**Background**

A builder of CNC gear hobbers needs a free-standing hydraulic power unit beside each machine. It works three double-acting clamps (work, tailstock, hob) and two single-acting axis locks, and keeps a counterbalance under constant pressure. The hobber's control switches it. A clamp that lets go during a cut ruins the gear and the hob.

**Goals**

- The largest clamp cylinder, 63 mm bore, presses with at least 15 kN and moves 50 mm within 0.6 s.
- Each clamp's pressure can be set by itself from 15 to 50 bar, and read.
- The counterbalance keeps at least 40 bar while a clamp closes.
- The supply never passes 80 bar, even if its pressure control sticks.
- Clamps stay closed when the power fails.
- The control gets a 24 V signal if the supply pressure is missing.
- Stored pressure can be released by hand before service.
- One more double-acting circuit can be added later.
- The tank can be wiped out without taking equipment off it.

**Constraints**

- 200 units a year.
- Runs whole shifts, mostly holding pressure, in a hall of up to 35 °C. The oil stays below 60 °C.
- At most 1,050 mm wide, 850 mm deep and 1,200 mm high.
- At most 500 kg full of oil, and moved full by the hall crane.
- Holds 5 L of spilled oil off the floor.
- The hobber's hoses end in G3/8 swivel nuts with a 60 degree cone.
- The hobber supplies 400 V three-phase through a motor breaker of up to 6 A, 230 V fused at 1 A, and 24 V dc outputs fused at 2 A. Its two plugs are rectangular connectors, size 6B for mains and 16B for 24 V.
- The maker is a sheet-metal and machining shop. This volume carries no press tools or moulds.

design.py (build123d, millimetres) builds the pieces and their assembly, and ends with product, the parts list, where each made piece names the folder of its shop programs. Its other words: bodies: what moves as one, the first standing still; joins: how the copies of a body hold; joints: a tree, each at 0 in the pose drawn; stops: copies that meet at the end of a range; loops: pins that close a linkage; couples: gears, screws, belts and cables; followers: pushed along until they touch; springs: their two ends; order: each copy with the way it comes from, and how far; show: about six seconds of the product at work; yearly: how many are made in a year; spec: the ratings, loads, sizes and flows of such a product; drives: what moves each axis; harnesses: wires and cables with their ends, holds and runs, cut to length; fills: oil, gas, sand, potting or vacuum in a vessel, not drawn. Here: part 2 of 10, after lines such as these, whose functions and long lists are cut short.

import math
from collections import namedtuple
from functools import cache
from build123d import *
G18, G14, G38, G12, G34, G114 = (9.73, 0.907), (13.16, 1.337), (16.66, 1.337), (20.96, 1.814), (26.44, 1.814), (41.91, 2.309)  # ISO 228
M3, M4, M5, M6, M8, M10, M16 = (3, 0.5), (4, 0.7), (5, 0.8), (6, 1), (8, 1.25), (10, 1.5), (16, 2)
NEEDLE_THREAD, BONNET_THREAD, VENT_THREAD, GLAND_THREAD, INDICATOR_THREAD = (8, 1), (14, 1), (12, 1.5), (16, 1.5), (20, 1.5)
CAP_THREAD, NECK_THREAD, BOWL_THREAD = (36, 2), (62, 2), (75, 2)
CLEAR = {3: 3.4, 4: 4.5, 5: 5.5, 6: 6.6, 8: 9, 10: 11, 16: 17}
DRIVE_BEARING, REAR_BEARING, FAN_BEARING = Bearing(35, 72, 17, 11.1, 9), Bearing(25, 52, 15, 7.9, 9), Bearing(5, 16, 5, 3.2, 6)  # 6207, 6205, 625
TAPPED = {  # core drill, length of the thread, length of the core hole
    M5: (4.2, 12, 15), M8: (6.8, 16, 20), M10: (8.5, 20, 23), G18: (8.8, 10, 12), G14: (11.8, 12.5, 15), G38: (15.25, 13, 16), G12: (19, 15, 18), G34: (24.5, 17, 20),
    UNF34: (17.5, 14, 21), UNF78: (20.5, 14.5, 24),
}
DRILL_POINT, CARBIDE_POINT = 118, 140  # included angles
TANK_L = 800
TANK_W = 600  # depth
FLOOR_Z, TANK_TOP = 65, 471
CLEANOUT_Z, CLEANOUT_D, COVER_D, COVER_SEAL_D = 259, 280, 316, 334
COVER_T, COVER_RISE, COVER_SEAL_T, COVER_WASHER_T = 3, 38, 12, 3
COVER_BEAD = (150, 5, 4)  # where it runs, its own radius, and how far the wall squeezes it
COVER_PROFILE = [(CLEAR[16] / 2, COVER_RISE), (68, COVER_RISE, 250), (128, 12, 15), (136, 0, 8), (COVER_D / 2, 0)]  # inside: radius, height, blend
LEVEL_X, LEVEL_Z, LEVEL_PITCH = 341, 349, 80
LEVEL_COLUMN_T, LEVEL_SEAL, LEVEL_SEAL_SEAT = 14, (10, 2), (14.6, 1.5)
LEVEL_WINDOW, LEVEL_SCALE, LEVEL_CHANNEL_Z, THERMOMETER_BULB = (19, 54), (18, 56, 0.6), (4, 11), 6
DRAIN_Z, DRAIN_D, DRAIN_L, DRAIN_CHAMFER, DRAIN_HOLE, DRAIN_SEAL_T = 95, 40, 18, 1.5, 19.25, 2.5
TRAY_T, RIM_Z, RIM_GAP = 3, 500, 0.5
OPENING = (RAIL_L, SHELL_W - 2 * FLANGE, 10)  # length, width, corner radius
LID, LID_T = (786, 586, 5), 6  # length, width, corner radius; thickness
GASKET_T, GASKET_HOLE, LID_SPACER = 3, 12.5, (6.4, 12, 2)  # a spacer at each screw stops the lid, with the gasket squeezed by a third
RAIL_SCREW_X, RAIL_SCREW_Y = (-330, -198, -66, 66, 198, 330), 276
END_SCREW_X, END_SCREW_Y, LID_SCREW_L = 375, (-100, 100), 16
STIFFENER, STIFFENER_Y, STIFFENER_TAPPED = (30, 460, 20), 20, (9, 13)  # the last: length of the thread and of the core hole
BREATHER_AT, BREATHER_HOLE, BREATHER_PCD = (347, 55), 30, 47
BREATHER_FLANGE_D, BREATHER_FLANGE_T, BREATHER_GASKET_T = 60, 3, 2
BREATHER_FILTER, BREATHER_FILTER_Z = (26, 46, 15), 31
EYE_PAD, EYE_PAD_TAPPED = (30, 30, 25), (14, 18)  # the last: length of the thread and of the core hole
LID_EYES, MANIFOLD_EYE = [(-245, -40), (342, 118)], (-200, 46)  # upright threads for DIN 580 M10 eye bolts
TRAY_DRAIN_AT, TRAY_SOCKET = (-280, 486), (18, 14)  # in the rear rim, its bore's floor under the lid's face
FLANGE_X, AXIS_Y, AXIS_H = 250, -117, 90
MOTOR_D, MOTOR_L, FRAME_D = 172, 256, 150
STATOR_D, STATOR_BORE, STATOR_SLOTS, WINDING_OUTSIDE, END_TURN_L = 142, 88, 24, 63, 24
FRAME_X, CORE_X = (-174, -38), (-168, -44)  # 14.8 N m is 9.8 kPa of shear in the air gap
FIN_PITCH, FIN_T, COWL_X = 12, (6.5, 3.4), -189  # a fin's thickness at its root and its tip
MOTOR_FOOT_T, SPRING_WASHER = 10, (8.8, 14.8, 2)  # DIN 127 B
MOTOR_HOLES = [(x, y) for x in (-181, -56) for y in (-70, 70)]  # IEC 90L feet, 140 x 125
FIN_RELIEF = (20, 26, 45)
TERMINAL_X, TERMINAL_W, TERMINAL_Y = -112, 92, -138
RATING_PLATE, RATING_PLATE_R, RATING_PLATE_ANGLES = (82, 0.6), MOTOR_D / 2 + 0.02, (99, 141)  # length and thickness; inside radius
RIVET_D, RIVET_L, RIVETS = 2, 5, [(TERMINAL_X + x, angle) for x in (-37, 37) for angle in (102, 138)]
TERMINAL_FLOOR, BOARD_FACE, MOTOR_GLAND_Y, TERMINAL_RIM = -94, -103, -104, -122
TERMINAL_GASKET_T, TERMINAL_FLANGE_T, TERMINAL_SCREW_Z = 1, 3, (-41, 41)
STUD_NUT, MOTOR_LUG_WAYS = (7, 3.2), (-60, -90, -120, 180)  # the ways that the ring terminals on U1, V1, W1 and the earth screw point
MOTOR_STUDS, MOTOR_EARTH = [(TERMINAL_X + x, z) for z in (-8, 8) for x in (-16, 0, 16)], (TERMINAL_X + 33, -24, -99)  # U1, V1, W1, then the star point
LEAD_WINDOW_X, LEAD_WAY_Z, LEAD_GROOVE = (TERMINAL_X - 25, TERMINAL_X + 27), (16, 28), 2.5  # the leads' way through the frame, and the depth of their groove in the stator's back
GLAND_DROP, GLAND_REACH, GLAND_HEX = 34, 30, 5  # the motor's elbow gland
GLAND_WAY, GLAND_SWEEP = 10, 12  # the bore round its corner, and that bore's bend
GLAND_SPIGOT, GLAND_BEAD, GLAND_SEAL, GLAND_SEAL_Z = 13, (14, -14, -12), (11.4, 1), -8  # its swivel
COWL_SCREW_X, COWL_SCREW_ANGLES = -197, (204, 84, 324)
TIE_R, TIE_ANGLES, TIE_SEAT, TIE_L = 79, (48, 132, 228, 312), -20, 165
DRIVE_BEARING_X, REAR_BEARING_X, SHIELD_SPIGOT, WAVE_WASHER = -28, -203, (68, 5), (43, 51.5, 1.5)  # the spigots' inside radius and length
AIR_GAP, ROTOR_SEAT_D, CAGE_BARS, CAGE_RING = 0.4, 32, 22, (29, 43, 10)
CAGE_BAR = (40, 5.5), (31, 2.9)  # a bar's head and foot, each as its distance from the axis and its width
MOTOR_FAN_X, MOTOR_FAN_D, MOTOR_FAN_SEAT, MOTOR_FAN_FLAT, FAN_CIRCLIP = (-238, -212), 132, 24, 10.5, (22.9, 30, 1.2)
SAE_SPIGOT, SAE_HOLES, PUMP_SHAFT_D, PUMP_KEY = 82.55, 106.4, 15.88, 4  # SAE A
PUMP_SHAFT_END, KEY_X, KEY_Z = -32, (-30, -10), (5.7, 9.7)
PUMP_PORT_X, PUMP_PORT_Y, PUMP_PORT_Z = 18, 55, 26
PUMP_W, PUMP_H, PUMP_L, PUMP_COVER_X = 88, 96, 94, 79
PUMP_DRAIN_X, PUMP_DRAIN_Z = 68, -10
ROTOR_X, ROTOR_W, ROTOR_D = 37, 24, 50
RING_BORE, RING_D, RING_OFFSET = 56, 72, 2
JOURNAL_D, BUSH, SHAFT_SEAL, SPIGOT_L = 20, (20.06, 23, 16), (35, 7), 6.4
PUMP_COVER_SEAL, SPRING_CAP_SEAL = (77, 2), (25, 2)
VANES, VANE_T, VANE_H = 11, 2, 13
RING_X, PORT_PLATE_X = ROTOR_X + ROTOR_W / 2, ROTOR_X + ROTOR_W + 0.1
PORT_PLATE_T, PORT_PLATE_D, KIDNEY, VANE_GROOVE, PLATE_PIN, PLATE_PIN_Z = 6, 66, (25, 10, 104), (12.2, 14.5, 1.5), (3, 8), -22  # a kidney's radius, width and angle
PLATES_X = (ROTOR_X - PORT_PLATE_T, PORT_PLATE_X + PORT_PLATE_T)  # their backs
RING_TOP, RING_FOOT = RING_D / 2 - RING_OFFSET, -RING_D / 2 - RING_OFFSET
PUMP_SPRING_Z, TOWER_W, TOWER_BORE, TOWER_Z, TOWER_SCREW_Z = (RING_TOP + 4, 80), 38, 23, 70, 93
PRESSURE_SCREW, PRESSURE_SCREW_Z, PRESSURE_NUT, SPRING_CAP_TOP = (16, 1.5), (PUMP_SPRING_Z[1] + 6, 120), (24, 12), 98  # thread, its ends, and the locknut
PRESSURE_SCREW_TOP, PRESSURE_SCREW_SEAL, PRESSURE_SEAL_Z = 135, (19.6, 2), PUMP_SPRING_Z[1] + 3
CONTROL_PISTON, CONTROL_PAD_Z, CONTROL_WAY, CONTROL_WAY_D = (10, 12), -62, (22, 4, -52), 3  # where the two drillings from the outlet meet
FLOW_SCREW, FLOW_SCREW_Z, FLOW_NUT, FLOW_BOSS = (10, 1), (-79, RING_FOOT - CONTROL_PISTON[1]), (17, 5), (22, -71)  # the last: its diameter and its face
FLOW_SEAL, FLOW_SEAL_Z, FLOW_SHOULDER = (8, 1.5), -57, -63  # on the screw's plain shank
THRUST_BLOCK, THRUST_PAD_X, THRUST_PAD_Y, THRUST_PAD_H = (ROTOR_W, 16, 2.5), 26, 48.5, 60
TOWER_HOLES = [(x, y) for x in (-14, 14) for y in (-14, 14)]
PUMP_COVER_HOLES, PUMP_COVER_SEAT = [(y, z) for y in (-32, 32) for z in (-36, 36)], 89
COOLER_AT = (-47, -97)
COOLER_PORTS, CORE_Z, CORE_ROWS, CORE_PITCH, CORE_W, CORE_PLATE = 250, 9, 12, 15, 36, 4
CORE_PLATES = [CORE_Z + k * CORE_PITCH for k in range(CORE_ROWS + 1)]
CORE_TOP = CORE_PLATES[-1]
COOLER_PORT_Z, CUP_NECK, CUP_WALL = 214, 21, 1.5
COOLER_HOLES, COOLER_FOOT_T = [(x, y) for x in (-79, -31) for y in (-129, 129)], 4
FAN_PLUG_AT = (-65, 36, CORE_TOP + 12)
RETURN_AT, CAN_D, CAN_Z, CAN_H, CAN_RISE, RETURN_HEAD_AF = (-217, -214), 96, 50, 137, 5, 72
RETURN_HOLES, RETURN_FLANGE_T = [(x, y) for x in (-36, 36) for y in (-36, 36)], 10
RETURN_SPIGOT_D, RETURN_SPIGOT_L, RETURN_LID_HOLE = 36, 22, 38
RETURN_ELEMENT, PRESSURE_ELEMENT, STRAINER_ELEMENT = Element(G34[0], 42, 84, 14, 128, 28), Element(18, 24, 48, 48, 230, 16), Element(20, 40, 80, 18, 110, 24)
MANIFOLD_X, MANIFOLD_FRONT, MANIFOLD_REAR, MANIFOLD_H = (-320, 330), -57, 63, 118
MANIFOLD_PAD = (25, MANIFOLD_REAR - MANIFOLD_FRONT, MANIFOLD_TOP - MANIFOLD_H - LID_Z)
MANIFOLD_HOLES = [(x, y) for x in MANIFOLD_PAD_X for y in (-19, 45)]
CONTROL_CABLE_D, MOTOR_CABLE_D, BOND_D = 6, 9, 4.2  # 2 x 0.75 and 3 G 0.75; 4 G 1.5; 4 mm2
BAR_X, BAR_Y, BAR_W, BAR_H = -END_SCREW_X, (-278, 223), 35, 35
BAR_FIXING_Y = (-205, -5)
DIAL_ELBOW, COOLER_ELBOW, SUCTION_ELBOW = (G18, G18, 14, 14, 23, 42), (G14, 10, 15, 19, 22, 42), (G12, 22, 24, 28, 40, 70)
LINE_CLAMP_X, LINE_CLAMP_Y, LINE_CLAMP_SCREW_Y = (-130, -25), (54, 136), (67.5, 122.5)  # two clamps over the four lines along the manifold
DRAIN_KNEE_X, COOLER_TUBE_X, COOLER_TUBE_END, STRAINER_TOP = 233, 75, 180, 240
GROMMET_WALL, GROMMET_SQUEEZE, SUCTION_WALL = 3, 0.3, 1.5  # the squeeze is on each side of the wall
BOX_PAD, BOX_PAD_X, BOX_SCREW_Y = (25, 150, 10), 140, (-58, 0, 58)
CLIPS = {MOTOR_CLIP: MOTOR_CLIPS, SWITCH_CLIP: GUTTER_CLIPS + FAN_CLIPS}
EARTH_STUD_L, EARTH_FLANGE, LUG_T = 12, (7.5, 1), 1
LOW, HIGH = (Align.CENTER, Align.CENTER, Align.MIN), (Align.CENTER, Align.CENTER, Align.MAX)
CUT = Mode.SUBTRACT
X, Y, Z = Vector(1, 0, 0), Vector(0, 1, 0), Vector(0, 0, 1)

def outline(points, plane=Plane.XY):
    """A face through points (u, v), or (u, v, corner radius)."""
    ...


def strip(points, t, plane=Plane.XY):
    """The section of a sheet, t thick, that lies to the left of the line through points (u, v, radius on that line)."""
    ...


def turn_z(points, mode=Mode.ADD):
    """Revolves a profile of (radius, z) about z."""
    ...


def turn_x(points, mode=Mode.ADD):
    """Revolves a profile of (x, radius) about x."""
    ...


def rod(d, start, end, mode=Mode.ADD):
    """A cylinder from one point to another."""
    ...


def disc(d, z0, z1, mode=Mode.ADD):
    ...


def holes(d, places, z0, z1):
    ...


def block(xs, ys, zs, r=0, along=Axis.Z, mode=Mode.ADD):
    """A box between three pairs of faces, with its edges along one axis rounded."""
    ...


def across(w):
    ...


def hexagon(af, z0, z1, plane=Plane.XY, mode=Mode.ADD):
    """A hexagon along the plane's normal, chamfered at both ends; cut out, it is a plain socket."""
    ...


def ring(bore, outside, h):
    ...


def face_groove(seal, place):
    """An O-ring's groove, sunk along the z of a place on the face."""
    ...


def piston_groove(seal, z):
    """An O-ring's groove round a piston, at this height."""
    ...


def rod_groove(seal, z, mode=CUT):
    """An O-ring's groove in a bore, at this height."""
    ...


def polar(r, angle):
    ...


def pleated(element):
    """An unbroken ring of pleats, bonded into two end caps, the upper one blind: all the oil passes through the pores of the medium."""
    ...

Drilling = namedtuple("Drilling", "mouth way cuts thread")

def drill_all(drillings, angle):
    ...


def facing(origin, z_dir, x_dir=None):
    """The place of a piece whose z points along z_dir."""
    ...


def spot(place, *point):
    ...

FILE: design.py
def make_box_pad():
    with BuildPart() as pad:
        Box(*BOX_PAD, align=LOW)
        holes(M6[0], [(0, y) for y in BOX_SCREW_Y], 0, BOX_PAD[2])
    return pad.part


def make_cleanout_cover():
    """A spun dome with a flat brim, which lies on z = 0."""
    with BuildPart() as cover:
        revolve(strip(COVER_PROFILE, COVER_T, Plane.XZ), Axis.Z)
    return cover.part


def make_cleanout_seal():
    """Lies under the brim and wraps its edge; the bead on its back seals on the wall. Its 4 mm of squeeze, a quarter, take up the 1.8 by which wall, dome and spacer may stray."""
    inner, lip, outer, (run, r, proud) = CLEANOUT_D / 2 + 2, COVER_D / 2 + 0.2, COVER_SEAL_D / 2, COVER_BEAD
    with BuildPart() as seal:
        turn_z([(inner, 0), (outer, 0), (outer, COVER_SEAL_T + 7, 4), (lip, COVER_SEAL_T + 7, 3), (lip, COVER_SEAL_T), (inner, COVER_SEAL_T)])
        with Locations((0, 0, r - proud)):
            Torus(run, r)
    return seal.part


def make_cover_washer():
    return ring(16.4, 32, COVER_WASHER_T)


def make_drain_seal():
    return ring(21.5, 28.6, DRAIN_SEAL_T)


def make_drain_plug():
    with BuildPart() as plug:
        disc(26, 0, 4)
        disc(G12[0], -14, 0)
        hexagon(10, -3.5, 4, mode=CUT)
    return plug.part


def make_level_guard():
    with BuildPart() as guard:
        block(across(36), across(LEVEL_PITCH + 42), (0, 20), 11)
        fillet(guard.edges().group_by(Axis.Z)[-1], 5)
        block(across(24), across(LEVEL_PITCH + 26), (0, LEVEL_COLUMN_T), 8, mode=CUT)
        block(across(24), across(LEVEL_PITCH + 26), (19, 20), 5, mode=CUT)  # the face is sunk within a rim
        block(*map(across, LEVEL_WINDOW), (0, 20), 2, mode=CUT)
        holes(21, [(0, y) for y in across(LEVEL_PITCH)], 0, 20)
    return guard.part


def make_level_column():
    bolts, (seat_d, seat_l), t = [(0, y) for y in across(LEVEL_PITCH)], LEVEL_SEAL_SEAT, LEVEL_COLUMN_T
    with BuildPart() as column:
        block(across(24), across(LEVEL_PITCH + 26), (0, t), 8)
        block(across(8), across(LEVEL_PITCH), LEVEL_CHANNEL_Z, mode=CUT)
        block(*map(across, LEVEL_SCALE[:2]), LEVEL_CHANNEL_Z, mode=CUT)
        holes(M10[0], bolts, 0, t)
        for z0, z1 in ((0, seat_l), (t - seat_l, t)):
            holes(seat_d, bolts, z0, z1)
    return column.part


def make_level_scale():
    with BuildPart() as plate:
        Box(*LEVEL_SCALE, align=LOW)
        with Locations((0, 3, LEVEL_SCALE[2])), GridLocations(11, 4, 2, 11):
            Box(5, 0.7, 0.6, mode=CUT)
    return plate.part


def make_level_thermometer():
    """A spirit column along y; its bulb lies on z = 0."""
    r, low = THERMOMETER_BULB / 2, 9 - LEVEL_WINDOW[1] / 2
    with BuildPart() as thermometer:
        rod(THERMOMETER_BULB, (0, low - r, r), (0, low + r, r))
        fillet(thermometer.edges().filter_by(GeomType.CIRCLE), 2)
        rod(2.5, (0, low, r), (0, LEVEL_SCALE[1] / 2, r))
    return thermometer.part


def make_level_bolt():
    """Hollow, so that the oil reaches the column; its head bears on z = 0."""
    with BuildPart() as bolt:
        hexagon(17, 0, 7)
        disc(M10[0], -30, 0)
        disc(4, -30, -5, CUT)
        rod(3, (0, -5, -7), (0, 5, -7), CUT)
    return bolt.part


# ---------------------------------------------------------------- drip tray and lid

def on_lid(origin, places):
    return [(origin[0] + x, origin[1] + y) for x, y in places]


RAIL_SCREWS = [(x, y) for y in (-RAIL_SCREW_Y, RAIL_SCREW_Y) for x in RAIL_SCREW_X]
END_SCREWS = [(x, y) for x in (-END_SCREW_X, END_SCREW_X) for y in END_SCREW_Y]
BAR_SCREWS = [(x, y) for x, y in END_SCREWS if x == BAR_X]
BAR_FIXINGS = [(BAR_X, y) for y in BAR_FIXING_Y]  # tapped in the lid itself: they hold the gauge bar when the lid's screws are out
MOTOR_SCREWS = on_lid((FLANGE_X, AXIS_Y), MOTOR_HOLES)
BREATHER_HOLES = [(BREATHER_PCD / 2 * math.cos(math.radians(a)), BREATHER_PCD / 2 * math.sin(math.radians(a))) for a in (30, 150, 270)]
SUCTION_AT = (FLANGE_X + PUMP_PORT_X, AXIS_Y - PUMP_PORT_Y - SUCTION_ELBOW[4])
COOLER_TUBE_AT = (COOLER_TUBE_X, COOLER_AT[1] - COOLER_PORTS / 2)
LID_HOLES = [
    (CLEAR[6], RAIL_SCREWS + END_SCREWS),
    (BREATHER_HOLE, [BREATHER_AT]),
    (RETURN_LID_HOLE, [RETURN_AT]),
    (SUCTION_ELBOW[1] + 2 * GROMMET_WALL, [SUCTION_AT]),
    (COOLER_ELBOW[1] + 2 * GROMMET_WALL, [COOLER_TUBE_AT]),
]
CLIP_SCREWS = [(round(x + clip.hole * math.cos(math.radians(way)), 3), round(y + clip.hole * math.sin(math.radians(way)), 3)) for clip, places in CLIPS.items() for x, y, way in places]
LINE_CLAMP_SCREWS = [(x, y) for x in LINE_CLAMP_X for y in LINE_CLAMP_SCREW_Y]
LID_THREADS = [(M6, on_lid(COOLER_AT, COOLER_HOLES) + on_lid(RETURN_AT, RETURN_HOLES) + BAR_FIXINGS + LINE_CLAMP_SCREWS), (M5, on_lid(BREATHER_AT, BREATHER_HOLES) + CLIP_SCREWS), (M10, LID_EYES)]
STIFFENER_DRILLINGS = [Drilling(Y * (y - STIFFENER_Y), -Z, (("drill", TAPPED[M8][0], STIFFENER_TAPPED[1]), ("tap", M8[0], STIFFENER_TAPPED[0])), M8) for _, y in MOTOR_SCREWS[:2]]
EYE_PAD_DRILLING = Drilling(Vector(0, 0, 0), -Z, (("drill", TAPPED[M10][0], EYE_PAD_TAPPED[1]), ("tap", M10[0], EYE_PAD_TAPPED[0])), M10)


def make_drip_tray():
    """Welded all round on the tank's top, and tapped in one with the rails and flanges under it; its underside is z = 0."""
    rim, t, r = RIM_Z - TANK_TOP, TRAY_T, 2 * TRAY_T
    l, w = TANK_L / 2, TANK_W / 2
    with BuildPart() as tray:
        extrude(strip([(-w, rim), (-w, 0, r), (w, 0, r), (w, rim)], t, Plane.YZ), l - r, both=True)
        extrude(strip([(-l, rim), (-l, 0, r), (l, 0, r), (l, rim)], t, Plane.XZ), w - r, both=True)
        for s in (-1, 1):  # the rims meet at the corners
            block(across(TANK_L), (s * w, s * (w - t)), (r, rim))
            block((s * l, s * (l - t)), across(TANK_W - 2 * (t + RIM_GAP)), (r, rim))
        with BuildSketch():
            RectangleRounded(*OPENING)
        extrude(amount=t, mode=CUT)
        holes(M6[0], RAIL_SCREWS + END_SCREWS, 0, t)
        rod(TAPPED[G14][0], *[(TRAY_DRAIN_AT[0], y, TRAY_DRAIN_AT[1] - TANK_TOP) for y in (w, w - t)], CUT)
    return tray.part


def make_lid():
    """Carries all the equipment, and lifts off with it on a sling of three legs, 1.5 m or longer; its top face is z = 0.

    For the lift, three eye bolts are screwed in round the centre of mass: two into the lid's pads, one into the manifold's top.
    """
    with BuildPart() as lid:
        with BuildSketch():
            RectangleRounded(*LID)
        extrude(amount=-LID_T)
        for d, places in LID_HOLES:
            holes(d, places, -LID_T, 0)
        for size, places in (*LID_THREADS, (M8, MOTOR_SCREWS)):
            holes(size[0], places, -LID_T, 0)
    return lid.part


def make_lid_gasket():
    """At its free thickness."""
    with BuildPart() as gasket:
        with BuildSketch():
            RectangleRounded(*LID)
            RectangleRounded(*OPENING, mode=CUT)
        extrude(amount=GASKET_T)
        holes(GASKET_HOLE, RAIL_SCREWS + END_SCREWS, 0, GASKET_T)
    return gasket.part


def make_lid_stiffener():
    """Welded all round under the lid, and tapped with it for the motor's feet; the holes are blind."""
    with BuildPart() as bar:
        Box(*STIFFENER, align=HIGH)
        drill_all(STIFFENER_DRILLINGS, DRILL_POINT)
    return bar.part


def make_manifold_pad():
    with BuildPart() as pad:
        block(across(MANIFOLD_PAD[0]), (MANIFOLD_FRONT, MANIFOLD_REAR), (0, MANIFOLD_PAD[2]))
        holes(M8[0], [(0, y) for x, y in MANIFOLD_HOLES[:2]], 0, MANIFOLD_PAD[2])
    return pad.part


def make_eye_pad():
    """Welded all round under the lid, and tapped with it for an eye bolt; the hole is blind."""
    with BuildPart() as pad:
        Box(*EYE_PAD, align=HIGH)
        drill_all([EYE_PAD_DRILLING], DRILL_POINT)
    return pad.part


def grommet(tube):
    """Tight in the lid and on the tube; its lower lip springs out under the lid."""
    bore, waist, flange = tube / 2 - GROMMET_SQUEEZE, tube / 2 + GROMMET_WALL + GROMMET_SQUEEZE, tube / 2 + 2 * GROMMET_WALL
    with BuildPart() as part:
        turn_z([(bore, 3), (flange, 3, 1), (flange, 0), (waist, 0), (waist, -LID_T), (waist + 1, -LID_T), (waist - 1, -LID_T - 3), (bore, -LID_T - 3)])
    return part.part


def make_suction_grommet():
    return grommet(SUCTION_ELBOW[1])


def make_cooler_grommet():
    return grommet(COOLER_ELBOW[1])


def make_breather_neck():
    """Flange, threaded neck and the filling basket under it."""
    with BuildPart() as neck:
        disc(BREATHER_FLANGE_D, 0, BREATHER_FLANGE_T)
        disc(32, 0, 18)
        disc(CAP_THREAD[0], 18, 28)
        disc(BREATHER_HOLE - 2, -65, 0)
        disc(BREATHER_HOLE - 4, -64, 28, CUT)
        with Locations((0, 0, -36)), PolarLocations(13, 8):
            Box(6, 5, 46, mode=CUT)
        holes(CLEAR[5], BREATHER_HOLES, 0, BREATHER_FLANGE_T)
    return neck.part


def make_breather_gasket():
    with BuildPart() as gasket:
        add(ring(BREATHER_HOLE, BREATHER_FLANGE_D, BREATHER_GASKET_T))
        holes(CLEAR[5], BREATHER_HOLES, 0, BREATHER_GASKET_T)
    return gasket.part


def make_breather_cap():
    (bore, outside, h), z = BREATHER_FILTER, BREATHER_FILTER_Z
    with BuildPart() as cap:
        turn_z([(CAP_THREAD[0] / 2, 18), (26, 18), (26, 50, 7), (0, 52), (0, z + h), (outside / 2, z + h), (outside / 2, z), (bore / 2, z), (bore / 2, 28), (CAP_THREAD[0] / 2, 28)])
        with Locations((0, 0, 18)), PolarLocations(21.5, 6):
            Cylinder(1.5, 15, align=LOW, mode=CUT)  # air ways
    return cap.part


def make_breather_filter():
    """Lies over the cap's air ways."""
    return ring(*BREATHER_FILTER)


def make_strainer():
    with BuildPart() as strainer:
        add(Rot(180, 0, 0) * pleated(STRAINER_ELEMENT))
        hexagon(41, -18, 0)
        disc(STRAINER_ELEMENT.bore, -STRAINER_ELEMENT.z0, 0, CUT)
        disc(G34[0], -16, 0, CUT)
    return strainer.part


# ---------------------------------------------------------------- motor: the axis is x, the pump's flange x = 0

def about_x(angle, r, x):
    return Vector(x, *polar(r, angle))


def on_board(place, out=0):
    """A stud's place is (x, z); the earth screw's has the y of its boss too."""
    x, z, y = (*place, BOARD_FACE)[:3]
    return Vector(x, y - out, z)


def motor_fins(x0, x1, blend):
    """Tapered for the mould, rounded off at both ends, and left out over the feet's screws."""
    root, tip, (thick, thin) = FRAME_D / 2 - 3, MOTOR_D / 2, FIN_T
    with BuildPart() as fin:
        extrude(outline([(root, -thick / 2), (tip, -thin / 2), (tip, thin / 2), (root, thick / 2)], Plane.YZ.offset(x0)), x1 - x0, dir=X)
        fillet(fin.edges().group_by(Axis.Y)[-1].filter_by(Axis.Z), blend)
    with BuildPart() as fins:
        add([Rot(FIN_PITCH * (k + 0.5), 0, 0) * fin.part for k in range(360 // FIN_PITCH)])
        with Locations(*[(x, y, -AXIS_H) for x, y in MOTOR_HOLES]):
            Box(*FIN_RELIEF, align=LOW, mode=CUT)
    add(fins.part)


def rivet_holes():
    for x, angle in RIVETS:
        rod(RIVET_D, about_x(angle, MOTOR_D / 2 - RIVET_L, x), about_x(angle, MOTOR_D / 2 + 1, x), CUT)


def make_motor_frame():
    x0, x1 = FRAME_X
    box_x = (TERMINAL_X - TERMINAL_W / 2, TERMINAL_X + TERMINAL_W / 2)
    with BuildPart() as frame:
        rod(FRAME_D, (x0, 0, 0), (x1, 0, 0))
        motor_fins(x0 + 1, x1 - 1, 8)
        for s in (-1, 1):  # feet
            block((-196, -36), (s * 38, s * 86), (-AXIS_H, MOTOR_FOOT_T - AXIS_H), 6)
            block((x0 + 2, x1), (s * 40, s * 49), (MOTOR_FOOT_T - AXIS_H, -50))
        block((box_x[0] + 12, box_x[1] - 12), (-100, -60), across(64))
        block(box_x, (TERMINAL_RIM, TERMINAL_FLOOR + 4), across(TERMINAL_W), 12, Axis.Y)
        block((box_x[0] + 4, box_x[1] - 4), (TERMINAL_RIM, TERMINAL_FLOOR), across(TERMINAL_W - 8), 8, Axis.Y, CUT)
        for z in TERMINAL_SCREW_Z:
            rod(9, (TERMINAL_X, TERMINAL_RIM, z), (TERMINAL_X, TERMINAL_RIM + 9, z))
            rod(M4[0], (TERMINAL_X, TERMINAL_RIM, z), (TERMINAL_X, TERMINAL_RIM + 8, z), CUT)
        holes(GLAND_THREAD[0], [(TERMINAL_X, MOTOR_GLAND_Y)], -TERMINAL_W / 2, 4 - TERMINAL_W / 2)
        block(LEAD_WINDOW_X, (TERMINAL_FLOOR, -55), LEAD_WAY_Z, 2, Axis.Y, CUT)
        rod(9, on_board(MOTOR_EARTH), on_board(MOTOR_EARTH, -8))
        rod(M4[0], on_board(MOTOR_EARTH), on_board(MOTOR_EARTH, -7), CUT)
        rod(STATOR_D, (x0, 0, 0), (x1, 0, 0), CUT)
        holes(10, MOTOR_HOLES, -AXIS_H, MOTOR_FOOT_T - AXIS_H)
        rivet_holes()
    return frame.part


def make_motor_terminal_board():
    with BuildPart() as board:
        block((TERMINAL_X - 25, TERMINAL_X + 25), (BOARD_FACE, TERMINAL_FLOOR), across(32), 3, Axis.Y)
        for stud in MOTOR_STUDS:
            rod(M4[0], on_board(stud), on_board(stud, -8), CUT)
    return board.part


SUPPLY_SEAT = LUG_T + STUD_NUT[1]


def make_motor_terminal_stud():
    """With two nuts: the lower holds the winding's lead, the upper the cable's ring terminal or the link. The board's face is z = 0."""
    with BuildPart() as stud:
        disc(M4[0], -8, 10)
        for seat in (0, SUPPLY_SEAT):
            hexagon(STUD_NUT[0], seat + LUG_T, seat + SUPPLY_SEAT)
    return stud.part


def make_motor_star_link():
    """Joins the windings' three ends, for 400 V."""
    places = [(x - TERMINAL_X, 0) for x, _ in MOTOR_STUDS[3:]]
    with BuildPart() as link:
        with BuildSketch():
            SlotCenterToCenter(places[-1][0] - places[0][0], 9)
        extrude(amount=LUG_T)
        holes(M4[0], places, 0, LUG_T)
    return link.part


def make_motor_gland_stud():
    """Turns in the elbow, so that it is screwed home while the elbow stands still."""
    end = GLAND_BEAD[1]
    with BuildPart() as stud:
        disc(GLAND_THREAD[0], 0, 5)
        hexagon(19, -GLAND_HEX, 0)
        disc(GLAND_SPIGOT, end, 0)
        disc(*GLAND_BEAD)
        piston_groove(GLAND_SEAL, GLAND_SEAL_Z)
        disc(GLAND_WAY, end, 5, CUT)
        disc(12, -GLAND_HEX + 1, 5, CUT)
    return stud.part


def make_motor_gland():
    """An elbow: it hangs on its stud under z = 0, and its dome nut points along x. The sheath ends behind the nut, and only the cores go round the corner."""
    corner, side, (bead, end, neck) = Z * -GLAND_DROP, Plane(Z * -GLAND_DROP, z_dir=X), GLAND_BEAD
    with BuildPart() as gland:
        block(across(17), across(17), (-GLAND_DROP - 8.5, 8.5 - GLAND_DROP), 4, Axis.Y)
        disc(16.5, -GLAND_DROP, -GLAND_HEX)
        rod(15, corner, corner + X * GLAND_REACH)
        hexagon(17, GLAND_REACH - 16, GLAND_REACH - 2, side)
        disc(GLAND_WAY, GLAND_SWEEP - GLAND_DROP, 0, CUT)
        with BuildSketch(Plane.XY.offset(GLAND_SWEEP - GLAND_DROP)):
            Circle(GLAND_WAY / 2)
        revolve(axis=Axis(corner + (X + Z) * GLAND_SWEEP, -Y), revolution_arc=90, mode=CUT)
        disc(GLAND_SPIGOT + 0.1, end, 0, CUT)
        disc(bead + 0.1, end, neck, CUT)
        rod(MOTOR_CABLE_D, corner + X * GLAND_SWEEP, corner + X * GLAND_REACH, CUT)
    return gland.part


def make_motor_terminal_gasket():
    """Its face on the box's rim is z = 0."""
    screws = [(0, z) for z in TERMINAL_SCREW_Z]
    with BuildPart() as gasket:
        with BuildSketch():
            RectangleRounded(TERMINAL_W, TERMINAL_W, 12)
            RectangleRounded(TERMINAL_W - 8, TERMINAL_W - 20, 8, mode=CUT)
        extrude(amount=TERMINAL_GASKET_T)
        holes(CLEAR[4], screws, 0, TERMINAL_GASKET_T)
    return gasket.part


def make_motor_terminal_cover():
    w, seat = TERMINAL_W / 2, TERMINAL_RIM - TERMINAL_GASKET_T
    face = seat - TERMINAL_FLANGE_T
    with BuildPart() as cover:
        block((TERMINAL_X - w, TERMINAL_X + w), (face, seat), across(TERMINAL_W), 12, Axis.Y)
        block((TERMINAL_X - w + 4, TERMINAL_X + w - 4), (TERMINAL_Y, face), across(TERMINAL_W - 8), 11, Axis.Y)
        fillet(cover.edges().group_by(Axis.Y)[0], 5)
        block((TERMINAL_X - w + 7, TERMINAL_X + w - 7), (TERMINAL_Y + 3, seat), across(TERMINAL_W - 26), 8, Axis.Y, CUT)
        for z in TERMINAL_SCREW_Z:  # the screws lie in V notches
            side = math.copysign(1, z)
            notch = [(TERMINAL_X - 14, side * w), (TERMINAL_X, z - side * 7, 3), (TERMINAL_X + 14, side * w)]
            extrude(outline(notch, Plane.XZ.offset(-face)), amount=face - TERMINAL_Y, dir=-Y, mode=CUT)
            rod(CLEAR[4], (TERMINAL_X, face, z), (TERMINAL_X, seat, z), CUT)
    return cover.part


def make_motor_plate():
    """The rating plate, on the fins above the terminal box."""
    (length, t), (start, end), r = RATING_PLATE, RATING_PLATE_ANGLES, RATING_PLATE_R
    with BuildPart() as plate:
        with BuildSketch(Plane.XY.rotated((start, 0, 0))):
            with Locations((TERMINAL_X, r + t / 2)):
                Rectangle(length, t)
        revolve(axis=Axis.X, revolution_arc=end - start)
        rivet_holes()
    return plate.part


def make_motor_rivet():
    """A round-head drive rivet; its head bears on z = 0."""
    with BuildPart() as rivet:
        turn_z([(0, -RIVET_L), (RIVET_D / 2, -RIVET_L), (RIVET_D / 2, 0), (RIVET_D, 0), (RIVET_D, 1.4, 1.3), (0, 1.4)])
    return rivet.part


def make_motor_drive_shield():
    """Its spigot centres it in the frame; its face has the SAE A recess."""
    x, bore, (spigot, spigot_l) = FRAME_X[1], STATOR_D / 2, SHIELD_SPIGOT
    seat, shoulder = DRIVE_BEARING.outside / 2, DRIVE_BEARING_X + DRIVE_BEARING.w
    with BuildPart() as shield:
        turn_x([(x - spigot_l, spigot), (x - spigot_l, bore), (x, bore), (x, 78), (x + 22, 78, 10), (-3, 68), (0, 68), (0, SAE_SPIGOT / 2), (-SPIGOT_L - 1, SAE_SPIGOT / 2), (-SPIGOT_L - 1, 19),
                (shoulder, 19), (shoulder, seat), (DRIVE_BEARING_X, seat), (DRIVE_BEARING_X, 42), (-16, 44), (-16, spigot)])
        rod(2 * seat - 10, (shoulder, 0, 0), (shoulder + 1, 0, 0), CUT)  # clears the inner ring
        for angle in TIE_ANGLES:
            rod(18, about_x(angle, TIE_R, x), about_x(angle, TIE_R, TIE_SEAT))
            rod(15, about_x(angle, TIE_R, TIE_SEAT), about_x(angle, TIE_R, 0), CUT)
            rod(CLEAR[6], about_x(angle, TIE_R, x), about_x(angle, TIE_R, TIE_SEAT), CUT)
        for y in across(SAE_HOLES):
            rod(M10[0], (0, y, 0), (-15, y, 0), CUT)
    return shield.part

def make_motor_rear_shield():
    """The bearing floats in it, against a wave washer; the tie bolts screw into its lugs."""
    x, bore, (spigot, spigot_l) = FRAME_X[0], STATOR_D / 2, SHIELD_SPIGOT
    seat, floor, mouth = REAR_BEARING.outside / 2, REAR_BEARING_X - WAVE_WASHER[2], REAR_BEARING_X + REAR_BEARING.w
    with BuildPart() as shield:
        turn_x([(x + spigot_l, spigot), (x + spigot_l, bore), (x, bore), (x, FRAME_D / 2), (x - 30, 72, 8), (x - 34, 22), (x - 34, 13), (floor, 13), (floor, seat), (mouth, seat), (mouth, 32), (x - 24, 34), (x - 24, spigot)])
        block((x, x + spigot_l), (-bore, 0), LEAD_WAY_Z, mode=CUT)  # the leads pass through the spigot
        motor_fins(COWL_X + 1, x, 3)
        for angle in COWL_SCREW_ANGLES:
            rod(9, about_x(angle, 68, COWL_SCREW_X), about_x(angle, MOTOR_D / 2 - 1.2, COWL_SCREW_X))
            rod(M4[0], about_x(angle, 74, COWL_SCREW_X), about_x(angle, MOTOR_D / 2, COWL_SCREW_X), CUT)
        for angle in TIE_ANGLES:
            rod(14, about_x(angle, TIE_R, COWL_X + 1), about_x(angle, TIE_R, x))
            rod(M6[0], about_x(angle, TIE_R, COWL_X), about_x(angle, TIE_R, x), CUT)
    return shield.part


def make_motor_tie_bolt():
    return hex_screw(M6[0], TIE_L)


def make_motor_cowl():
    r = MOTOR_D / 2
    with BuildPart() as cowl:
        revolve(strip([(COWL_X, r), (-214, r, 60), (-MOTOR_L, r - 11, 22), (-MOTOR_L, 0)], 1), Axis.X)
        with BuildSketch(Plane.YZ.offset(-MOTOR_L)):  # air grille
            for radius, count in ((20, 8), (33, 14), (46, 20)):
                with PolarLocations(radius, count):
                    Rectangle(8, 8)
        extrude(amount=2, mode=CUT)
        for angle in COWL_SCREW_ANGLES:
            rod(CLEAR[4], about_x(angle, r - 3, COWL_SCREW_X), about_x(angle, r + 1, COWL_SCREW_X), CUT)
    return cowl.part


def make_motor_stator():
    with BuildPart() as stator:
        rod(STATOR_D, (CORE_X[0], 0, 0), (CORE_X[1], 0, 0))
        rod(STATOR_BORE, (CORE_X[0], 0, 0), (CORE_X[1], 0, 0), CUT)
        with BuildSketch(Plane.YZ.offset(CORE_X[0])):
            add(stator_slots())
            with PolarLocations(STATOR_BORE / 2 + 1, STATOR_SLOTS):  # the mouths that the wire goes in by
                Rectangle(5, 2.5)
        extrude(amount=CORE_X[1] - CORE_X[0], mode=CUT)
        with BuildSketch(Plane.YZ.offset(CORE_X[0])):  # the leads lie side by side in a groove that spares the yoke
            with Locations((0, LEAD_WAY_Z[0])):
                Rectangle(STATOR_D / 2, LEAD_WAY_Z[1] - LEAD_WAY_Z[0], align=(Align.MAX, Align.MIN))
            Circle(STATOR_D / 2 - LEAD_GROOVE, mode=CUT)
        extrude(amount=LEAD_WINDOW_X[1] - CORE_X[0], mode=CUT)
    return stator.part


def stator_slots():
    with BuildSketch() as slots:
        with PolarLocations(STATOR_BORE / 2 + 8.5, STATOR_SLOTS):
            Rectangle(13, 6.5)
    return slots.sketch


def make_motor_winding():
    with BuildPart() as winding:
        with BuildSketch(Plane.YZ.offset(CORE_X[0])):
            add(stator_slots())
        extrude(amount=CORE_X[1] - CORE_X[0])
        for x, way in zip(CORE_X, (-1, 1)):
            turn_x([(x, STATOR_BORE / 2 + 1.5), (x + way * END_TURN_L, STATOR_BORE / 2 + 4, 7), (x + way * END_TURN_L, WINDING_OUTSIDE, 7), (x, WINDING_OUTSIDE)])
    return winding.part


def cage_bar():
    """Pear-shaped, so that the teeth between the bars have parallel sides."""
    (head, wide), (foot, narrow) = CAGE_BAR
    with BuildSketch() as bar:
        Polygon((head, -wide / 2), (head, wide / 2), (foot, narrow / 2), (foot, -narrow / 2), align=None)
        for r, d in CAGE_BAR:
            with Locations((r, 0)):
                Circle(d / 2)
    return bar.sketch


def cage_bars(mode):
    with BuildSketch(Plane.YZ.offset(CORE_X[0])) as bars:
        with PolarLocations(0, CAGE_BARS):
            add(cage_bar())
    extrude(bars.sketch, CORE_X[1] - CORE_X[0], mode=mode)


def make_motor_rotor():
    """The laminated core, shrunk on the shaft."""
    with BuildPart() as rotor:
        turn_x([(CORE_X[0], ROTOR_SEAT_D / 2), (CORE_X[0], STATOR_BORE / 2 - AIR_GAP), (CORE_X[1], STATOR_BORE / 2 - AIR_GAP), (CORE_X[1], ROTOR_SEAT_D / 2)])
        cage_bars(CUT)
    return rotor.part


def make_motor_cage():
    """Bars and end rings, cast into the core."""
    inner, outer, w = CAGE_RING
    with BuildPart() as cage:
        cage_bars(Mode.ADD)
        for x, way in zip(CORE_X, (-1, 1)):
            turn_x([(x, inner), (x + way * w, inner + 1), (x + way * w, outer - 1), (x, outer)])
    return cage.part


def make_motor_shaft():
    """Hollow and keyed for the pump's shaft; a flat drives the fan."""
    (x0, x1), (fan_end, fan_start), (groove, _, clip) = CORE_X, MOTOR_FAN_X, FAN_CIRCLIP
    drive, core, rear, fan, shoulder = DRIVE_BEARING.bore / 2, ROTOR_SEAT_D / 2, REAR_BEARING.bore / 2, MOTOR_FAN_SEAT / 2, REAR_BEARING_X + REAR_BEARING.w
    nose, end = -SPIGOT_L - 2, fan_end - 4
    with BuildPart() as shaft:
        turn_x([(nose, 0), (nose, drive - 1), (nose - 1, drive), (DRIVE_BEARING_X, drive), (DRIVE_BEARING_X, 20), (x1, 20), (x1, core), (x0, core), (x0, 15), (shoulder, 15), (shoulder, rear), (fan_start, rear),
                (fan_start, fan), (fan_end, fan), (fan_end, groove / 2), (fan_end - clip, groove / 2), (fan_end - clip, fan), (end + 1, fan), (end, fan - 1), (end, 0)])
        block((end, fan_start), across(MOTOR_FAN_SEAT), (MOTOR_FAN_FLAT, fan), mode=CUT)
        rod(PUMP_SHAFT_D + 0.04, (nose, 0, 0), (PUMP_SHAFT_END - 4, 0, 0), CUT)
        block((PUMP_SHAFT_END - 4, nose), across(PUMP_KEY + 0.04), (0, KEY_Z[1] + 0.3), mode=CUT)
    return shaft.part


def make_motor_fan():
    """Draws air through the cowl's grille and drives it along the fins."""
    end, start = MOTOR_FAN_X
    with BuildPart() as fan:
        turn_x([(start, 0), (start, MOTOR_FAN_D / 2), (start - 3, MOTOR_FAN_D / 2), (start - 6, 17), (end, 16), (end, 0)])
        with BuildSketch(Plane.YZ.offset(end + 2)):
            with PolarLocations(MOTOR_FAN_D / 2 - 20, 9):
                Rectangle(38, 2)
        extrude(amount=start - end - 4)
        with BuildSketch(Plane.YZ.offset(end)):
            Circle(MOTOR_FAN_SEAT / 2)
            with Locations((0, MOTOR_FAN_FLAT)):
                Rectangle(MOTOR_FAN_SEAT, 5, align=(Align.CENTER, Align.MIN), mode=CUT)
        extrude(amount=start - end, mode=CUT)
    return fan.part


def make_motor_shaft_seal():
    """A V-ring that turns with the shaft; its lip wipes the rear shield."""
    x, r = MOTOR_FAN_X[1], REAR_BEARING.bore / 2
    with BuildPart() as seal:
        turn_x([(x, r), (x, r + 4), (x + 2, r + 4), (x + 2.2, r + 1.5), (x + 3.4, r + 4.5), (x + 4, r + 4.2), (x + 3, r)])
    return seal.part


# ---------------------------------------------------------------- pump, in the motor's frame
# Delivery: 2 pi x 2 offset x 56 bore x 24 wide, less the vanes, 14.8 cm3 a turn. At 55 bar the piston of 10 lifts the ring against the spring's 432 N; at 60 the ring is centred.

PUMP_COVER_FACE = facing((PUMP_COVER_X, 0, -RING_OFFSET / 2), X)
THRUST_SEAT = facing((RING_X, RING_D / 2 + 0.02, -RING_OFFSET / 2), Y, X)
CONTROL_SLANT = Vector(0, 0.4, 1)
CONTROL_MOUTHS = [facing((10, *CONTROL_WAY[1:]), X), facing(Vector(CONTROL_WAY) + CONTROL_SLANT * (CONTROL_PAD_Z + 1 - CONTROL_WAY[2]), CONTROL_SLANT)]


def kidneys(x, depth):
    """Cuts the outlet, at +y, and the inlet."""
    r, w, angle = KIDNEY
    with BuildSketch(Plane.YZ.offset(x)) as ports:
        for middle in (0, 180):
            with BuildLine():
                arc = CenterArc((0, 0), r, middle - angle / 2, angle)
            SlotArc(arc, w)
    extrude(ports.sketch, depth, dir=X, mode=CUT)


def plate_pin_hole(x):
    """For the pin across a port plate's back."""
    d, length = PLATE_PIN
    rod(d, (x - length / 2, 0, PLATE_PIN_Z), (x + length / 2, 0, PLATE_PIN_Z), CUT)


def flow_screw_room():
    """The thread, and over it the plain bore with its O-ring's groove."""
    with BuildPart() as room:
        disc(FLOW_SCREW[0], FLOW_BOSS[1], FLOW_SHOULDER + RING_OFFSET + 1)
        disc(FLOW_SEAL[0], FLOW_SHOULDER, FLOW_SCREW_Z[1])
        rod_groove(FLOW_SEAL, FLOW_SEAL_Z, Mode.ADD)
    return room.part


def make_pump_body():
    w, h = PUMP_W / 2, PUMP_H / 2
    with BuildPart() as body:
        with BuildSketch(Plane.YZ):  # SAE A flange
            Circle(h)
            SlotCenterToCenter(SAE_HOLES, 24)
        extrude(amount=10)
        rod(SAE_SPIGOT - 0.05, (-SPIGOT_L, 0, 0), (0, 0, 0))
        block((10, ROTOR_X), across(PUMP_W - 4), across(PUMP_H - 10), 16, Axis.X)
        block((ROTOR_X, PUMP_COVER_X), (-w, w), (-h, h), 10, Axis.X)
        block((1, ROTOR_X - 1), (-PUMP_PORT_Y, PUMP_PORT_Y), (PUMP_PORT_Z - 16, PUMP_PORT_Z + 20), 3, Axis.Y)
        block((RING_X - TOWER_W / 2, RING_X + TOWER_W / 2), across(TOWER_W), (h - 8, TOWER_Z), 4)  # compensator tower
        block((10, RING_X + 15), across(34), (CONTROL_PAD_Z, 8 - h), 6)
        rod(FLOW_BOSS[0], (RING_X, 0, FLOW_BOSS[1]), (RING_X, 0, CONTROL_PAD_Z))
        block((THRUST_PAD_X, PUMP_COVER_X), (w - 10, THRUST_PAD_Y), across(THRUST_PAD_H), 4, Axis.X)  # thickens the wall behind the thrust block
        rod(17, (THRUST_PAD_X, SAE_HOLES / 2, 0), (ROTOR_X + 4, SAE_HOLES / 2, 0), CUT)  # lets the flange's screw in
        add(THRUST_SEAT * make_thrust_block(), mode=CUT)
        with BuildSketch(Plane.YZ.offset(ROTOR_X)):  # room for the cam ring, which stops against its top when centred
            with Locations((0, -RING_OFFSET / 2 - 0.5)):
                SlotCenterToCenter(RING_OFFSET, RING_D + 1, rotation=90)
        extrude(amount=PUMP_COVER_X - ROTOR_X, mode=CUT)
        rod(PORT_PLATE_D, (PLATES_X[0], 0, 0), (ROTOR_X, 0, 0), CUT)
        kidneys(12, PLATES_X[0] - 12)
        plate_pin_hole(PLATES_X[0])
        for s, thread in ((-1, G12), (1, G38)):
            rod(thread[0], (PUMP_PORT_X, s * PUMP_PORT_Y, PUMP_PORT_Z), (PUMP_PORT_X, s * (PUMP_PORT_Y - 15), PUMP_PORT_Z), CUT)
            rod(13, (PUMP_PORT_X, s * PUMP_PORT_Y, PUMP_PORT_Z), (PUMP_PORT_X, s * 12, PUMP_PORT_Z), CUT)
        for y in across(SAE_HOLES):
            rod(CLEAR[10], (0, y, 0), (10, y, 0), CUT)
        for d, x0, x1 in ((JOURNAL_D + 1, 0, ROTOR_X), (BUSH[1], PLATES_X[0] - BUSH[2], PLATES_X[0]), (SHAFT_SEAL[0], -SPIGOT_L, SHAFT_SEAL[1] - SPIGOT_L)):
            rod(d, (x0, 0, 0), (x1, 0, 0), CUT)
        rod(CONTROL_WAY_D, (0, -JOURNAL_D / 2 - 3, 0), (14, -KIDNEY[0], 0), CUT)  # drains the shaft seal to the inlet
        holes(TOWER_BORE, [(RING_X, 0)], 0, TOWER_Z)
        holes(CONTROL_PISTON[0], [(RING_X, 0)], FLOW_SCREW_Z[1] - 4, 0)
        add(Pos(RING_X, 0, 0) * flow_screw_room(), mode=CUT)
        for mouth, depth in zip(CONTROL_MOUTHS, (RING_X - 10, 44)):  # the outlet's pressure, to under the control piston
            rod(CONTROL_WAY_D, spot(mouth, 0, 0, -3), spot(mouth, 0, 0, depth), CUT)
        holes(M5[0], [(RING_X + x, y) for x, y in TOWER_HOLES], TOWER_Z - 10, TOWER_Z)
        for y, z in PUMP_COVER_HOLES:
            rod(M8[0], (PUMP_COVER_X, y, z), (PUMP_COVER_X - 18, y, z), CUT)
        rod(G14[0], (PUMP_DRAIN_X, THRUST_PAD_Y, PUMP_DRAIN_Z), (PUMP_DRAIN_X, w - 11, PUMP_DRAIN_Z), CUT)
    return body.part


def port_plate(face, way):
    """Closes a side of the rotor. Its groove leads the outlet's oil under the vanes."""
    (inner, outer, depth), back = VANE_GROOVE, face + way * PORT_PLATE_T
    turn_x([(back, JOURNAL_D / 2 + 0.5), (back, PORT_PLATE_D / 2), (face, PORT_PLATE_D / 2), (face, outer), (face + way * depth, outer), (face + way * depth, inner), (face, inner), (face, JOURNAL_D / 2 + 0.5)])
    block((face, face + way * depth), (inner + 1, KIDNEY[0]), across(2), mode=CUT)
    plate_pin_hole(back)


def make_pump_port_plate():
    with BuildPart() as plate:
        port_plate(ROTOR_X, -1)
        kidneys(PLATES_X[0], PORT_PLATE_T)
    return plate.part


def make_pump_wear_plate():
    """Its blind kidneys balance the rotor."""
    with BuildPart() as plate:
        port_plate(PORT_PLATE_X, 1)
        kidneys(PORT_PLATE_X, VANE_GROOVE[2])
    return plate.part


def make_pump_plate_pin():
    with BuildPart() as pin:
        disc(PLATE_PIN[0], *across(PLATE_PIN[1]))
    return pin.part


def make_pump_plug():
    """An expander that shuts a drilling's mouth."""
    with BuildPart() as plug:
        disc(CONTROL_WAY_D, 0, 5)
    return plug.part


def make_pump_cover():
    """Its boss bears on the wear plate; leakage passes round it to the drain."""
    x = PLATES_X[1]
    with BuildPart() as cover:
        block((PUMP_COVER_X, PUMP_L - 3), across(PUMP_W), across(PUMP_H), 10, Axis.X)
        chamfer(cover.edges().group_by(Axis.X)[-1], 2)
        rod(52, (x, 0, 0), (PUMP_COVER_X, 0, 0))
        rod(BUSH[1], (x, 0, 0), (x + BUSH[2], 0, 0), CUT)
        rod(JOURNAL_D + 1, (x, 0, 0), (x + BUSH[2] + 2, 0, 0), CUT)
        rod(CONTROL_WAY_D, (x + BUSH[2] + 1, 8, 0), (PUMP_COVER_X - 4, 28, 0), CUT)  # drains the shaft's end
        plate_pin_hole(x)
        face_groove(PUMP_COVER_SEAL, PUMP_COVER_FACE)
        for y, z in PUMP_COVER_HOLES:
            rod(CLEAR[8], (PUMP_COVER_X, y, z), (PUMP_L, y, z), CUT)
            rod(15, (PUMP_COVER_SEAT, y, z), (PUMP_L, y, z), CUT)
    return cover.part


def make_pump_spring_cap():
    with BuildPart() as cap:
        block(across(TOWER_W), across(TOWER_W), (TOWER_Z, SPRING_CAP_TOP), 4)
        chamfer(cap.edges().group_by(Axis.Z)[0], 1)
        disc(TOWER_BORE, TOWER_Z, PRESSURE_SCREW_Z[0] + 2, CUT)
        disc(PRESSURE_SCREW[0], TOWER_Z, SPRING_CAP_TOP, CUT)
        face_groove(SPRING_CAP_SEAL, Pos(0, 0, TOWER_Z))
        holes(CLEAR[5], TOWER_HOLES, TOWER_Z, SPRING_CAP_TOP)
        holes(9, TOWER_HOLES, TOWER_SCREW_Z, SPRING_CAP_TOP)
    return cap.part


def make_pressure_screw():
    """Its plate loads the spring, and so sets the pressure at which the cam ring lifts."""
    foot, top = PRESSURE_SCREW_Z
    with BuildPart() as screw:
        disc(TOWER_BORE - 0.1, PUMP_SPRING_Z[1], foot)
        piston_groove(PRESSURE_SCREW_SEAL, PRESSURE_SEAL_Z)
        disc(PRESSURE_SCREW[0], foot, top)
        hexagon(11, top, PRESSURE_SCREW_TOP)
    return screw.part


def make_pump_spring_seat():
    """Rides on the cam ring and guides the spring; the gap round it vents the spring's room to the case."""
    with BuildPart() as seat:
        disc(TOWER_BORE - 1, RING_TOP, PUMP_SPRING_Z[0])
        disc(15, RING_TOP, PUMP_SPRING_Z[0] + 14)
    return seat.part


def make_control_piston():
    """The outlet's pressure under it lifts the cam ring against the spring."""
    with BuildPart() as piston:
        disc(CONTROL_PISTON[0] - 0.02, FLOW_SCREW_Z[1], RING_FOOT)
        chamfer(piston.edges().filter_by(GeomType.CIRCLE), 0.5)
    return piston.part


def make_thrust_block():
    """Hardened and ground. It lies in a blind pocket, and spreads the cam ring's side thrust, 8 kN at 60 bar, on 10 mm of unbroken wall."""
    with BuildPart() as thrust:
        Box(*THRUST_BLOCK, align=LOW)
    return thrust.part


def make_flow_screw():
    """The control piston rests on its tip, at full offset; a spanner turns it. An O-ring on its plain shank keeps the oil from the thread."""
    r, tip = FLOW_SEAL[0] / 2 - 0.02, FLOW_SCREW_Z[1]
    with BuildPart() as screw:
        disc(FLOW_SCREW[0], FLOW_SCREW_Z[0], FLOW_SHOULDER)
        turn_z([(0, FLOW_SHOULDER), (r, FLOW_SHOULDER), (r, tip - 2.5), (r - 2.5, tip), (0, tip)])
        hexagon(7, FLOW_SCREW_Z[0] - 6, FLOW_SCREW_Z[0])
    return screw.part


def make_pump_spring():
    """Wire 3.2, 8 active coils, 63.5 free, 32 solid, 20.1 N/mm: the ring's stroke adds 40 N, or 5 bar."""
    return ring(15.6, 22, PUMP_SPRING_Z[1] - PUMP_SPRING_Z[0])


def make_pump_bush():
    return ring(*BUSH)


def make_pump_shaft_seal():
    """Its lip faces the oil, along z."""
    r, outside, w = JOURNAL_D / 2, SHAFT_SEAL[0] / 2, SHAFT_SEAL[1]
    with BuildPart() as seal:
        turn_z([(r + 1, 0), (outside, 0), (outside, w), (outside - 2, w), (outside - 2, 2), (r + 3, 2), (r + 3, w - 1), (r + 1, w - 1), (r - 0.2, w - 2), (r + 1, 2)])
    return seal.part


def make_pump_ring():
    """The cam ring, round its own axis."""
    with BuildPart() as cam:
        rod(RING_D, (0.03, 0, 0), (ROTOR_W + 0.07, 0, 0))
        rod(RING_BORE, (0, 0, 0), (ROTOR_W + 1, 0, 0), CUT)
    return cam.part


def make_pump_rotor():
    with BuildPart() as rotor:
        with BuildSketch(Plane.YZ.offset(ROTOR_X + 0.05)):
            Circle(ROTOR_D / 2)
            with PolarLocations(ROTOR_D / 2 - 5.5, VANES):
                Rectangle(14, VANE_T + 0.06, mode=CUT)
        extrude(amount=ROTOR_W)
        rod(JOURNAL_D, (-SPIGOT_L, 0, 0), (PLATES_X[1] + BUSH[2], 0, 0))
        rod(PUMP_SHAFT_D, (PUMP_SHAFT_END, 0, 0), (-SPIGOT_L, 0, 0))
        chamfer(rotor.edges().sort_by(Axis.X)[0], 1)
        add(make_pump_key(), mode=CUT)
    return rotor.part


def make_pump_key():
    with BuildPart() as key:
        with BuildSketch(Plane.XY.offset(KEY_Z[0])):
            with Locations((sum(KEY_X) / 2, 0)):
                SlotOverall(KEY_X[1] - KEY_X[0], PUMP_KEY)
        extrude(amount=KEY_Z[1] - KEY_Z[0])
    return key.part


def make_pump_vane():
    """The origin is the middle of the rounded tip, which points along y."""
    with BuildPart() as vane:
        with BuildSketch(Plane.YZ):
            Circle(VANE_T / 2)
            Rectangle(VANE_H - VANE_T / 2, VANE_T, align=(Align.MAX, Align.CENTER))
        extrude(amount=ROTOR_W)
    return vane.part


def vane_reach(angle):
    """From the rotor's axis to the middle of a vane's tip, where it touches the offset ring."""
    a = math.radians(angle)
    return -RING_OFFSET * math.sin(a) + math.sqrt(((RING_BORE - VANE_T) / 2) ** 2 - (RING_OFFSET * math.cos(a)) ** 2)


# ---------------------------------------------------------------- cooler

FAN_SOCKET = Pos(*FAN_PLUG_AT) * Rot(0, 0, -90)


def cups(inset):
    """The outline of a header, as radius and height: it is widest at each plate, and necks in between."""
    wide, neck = (CORE_W - CORE_PLATE) / 2 - inset, CUP_NECK / 2 - inset
    return [(0, CORE_Z), (wide, CORE_Z),
            *[p for z in CORE_PLATES[:-1] for p in ((wide, z + CORE_PLATE / 2), (neck, z + CORE_PITCH / 2 - 1), (neck, z + CORE_PITCH / 2 + 1), (wide, z + CORE_PITCH - CORE_PLATE / 2))],
            (wide, CORE_TOP), (0, CORE_TOP)]
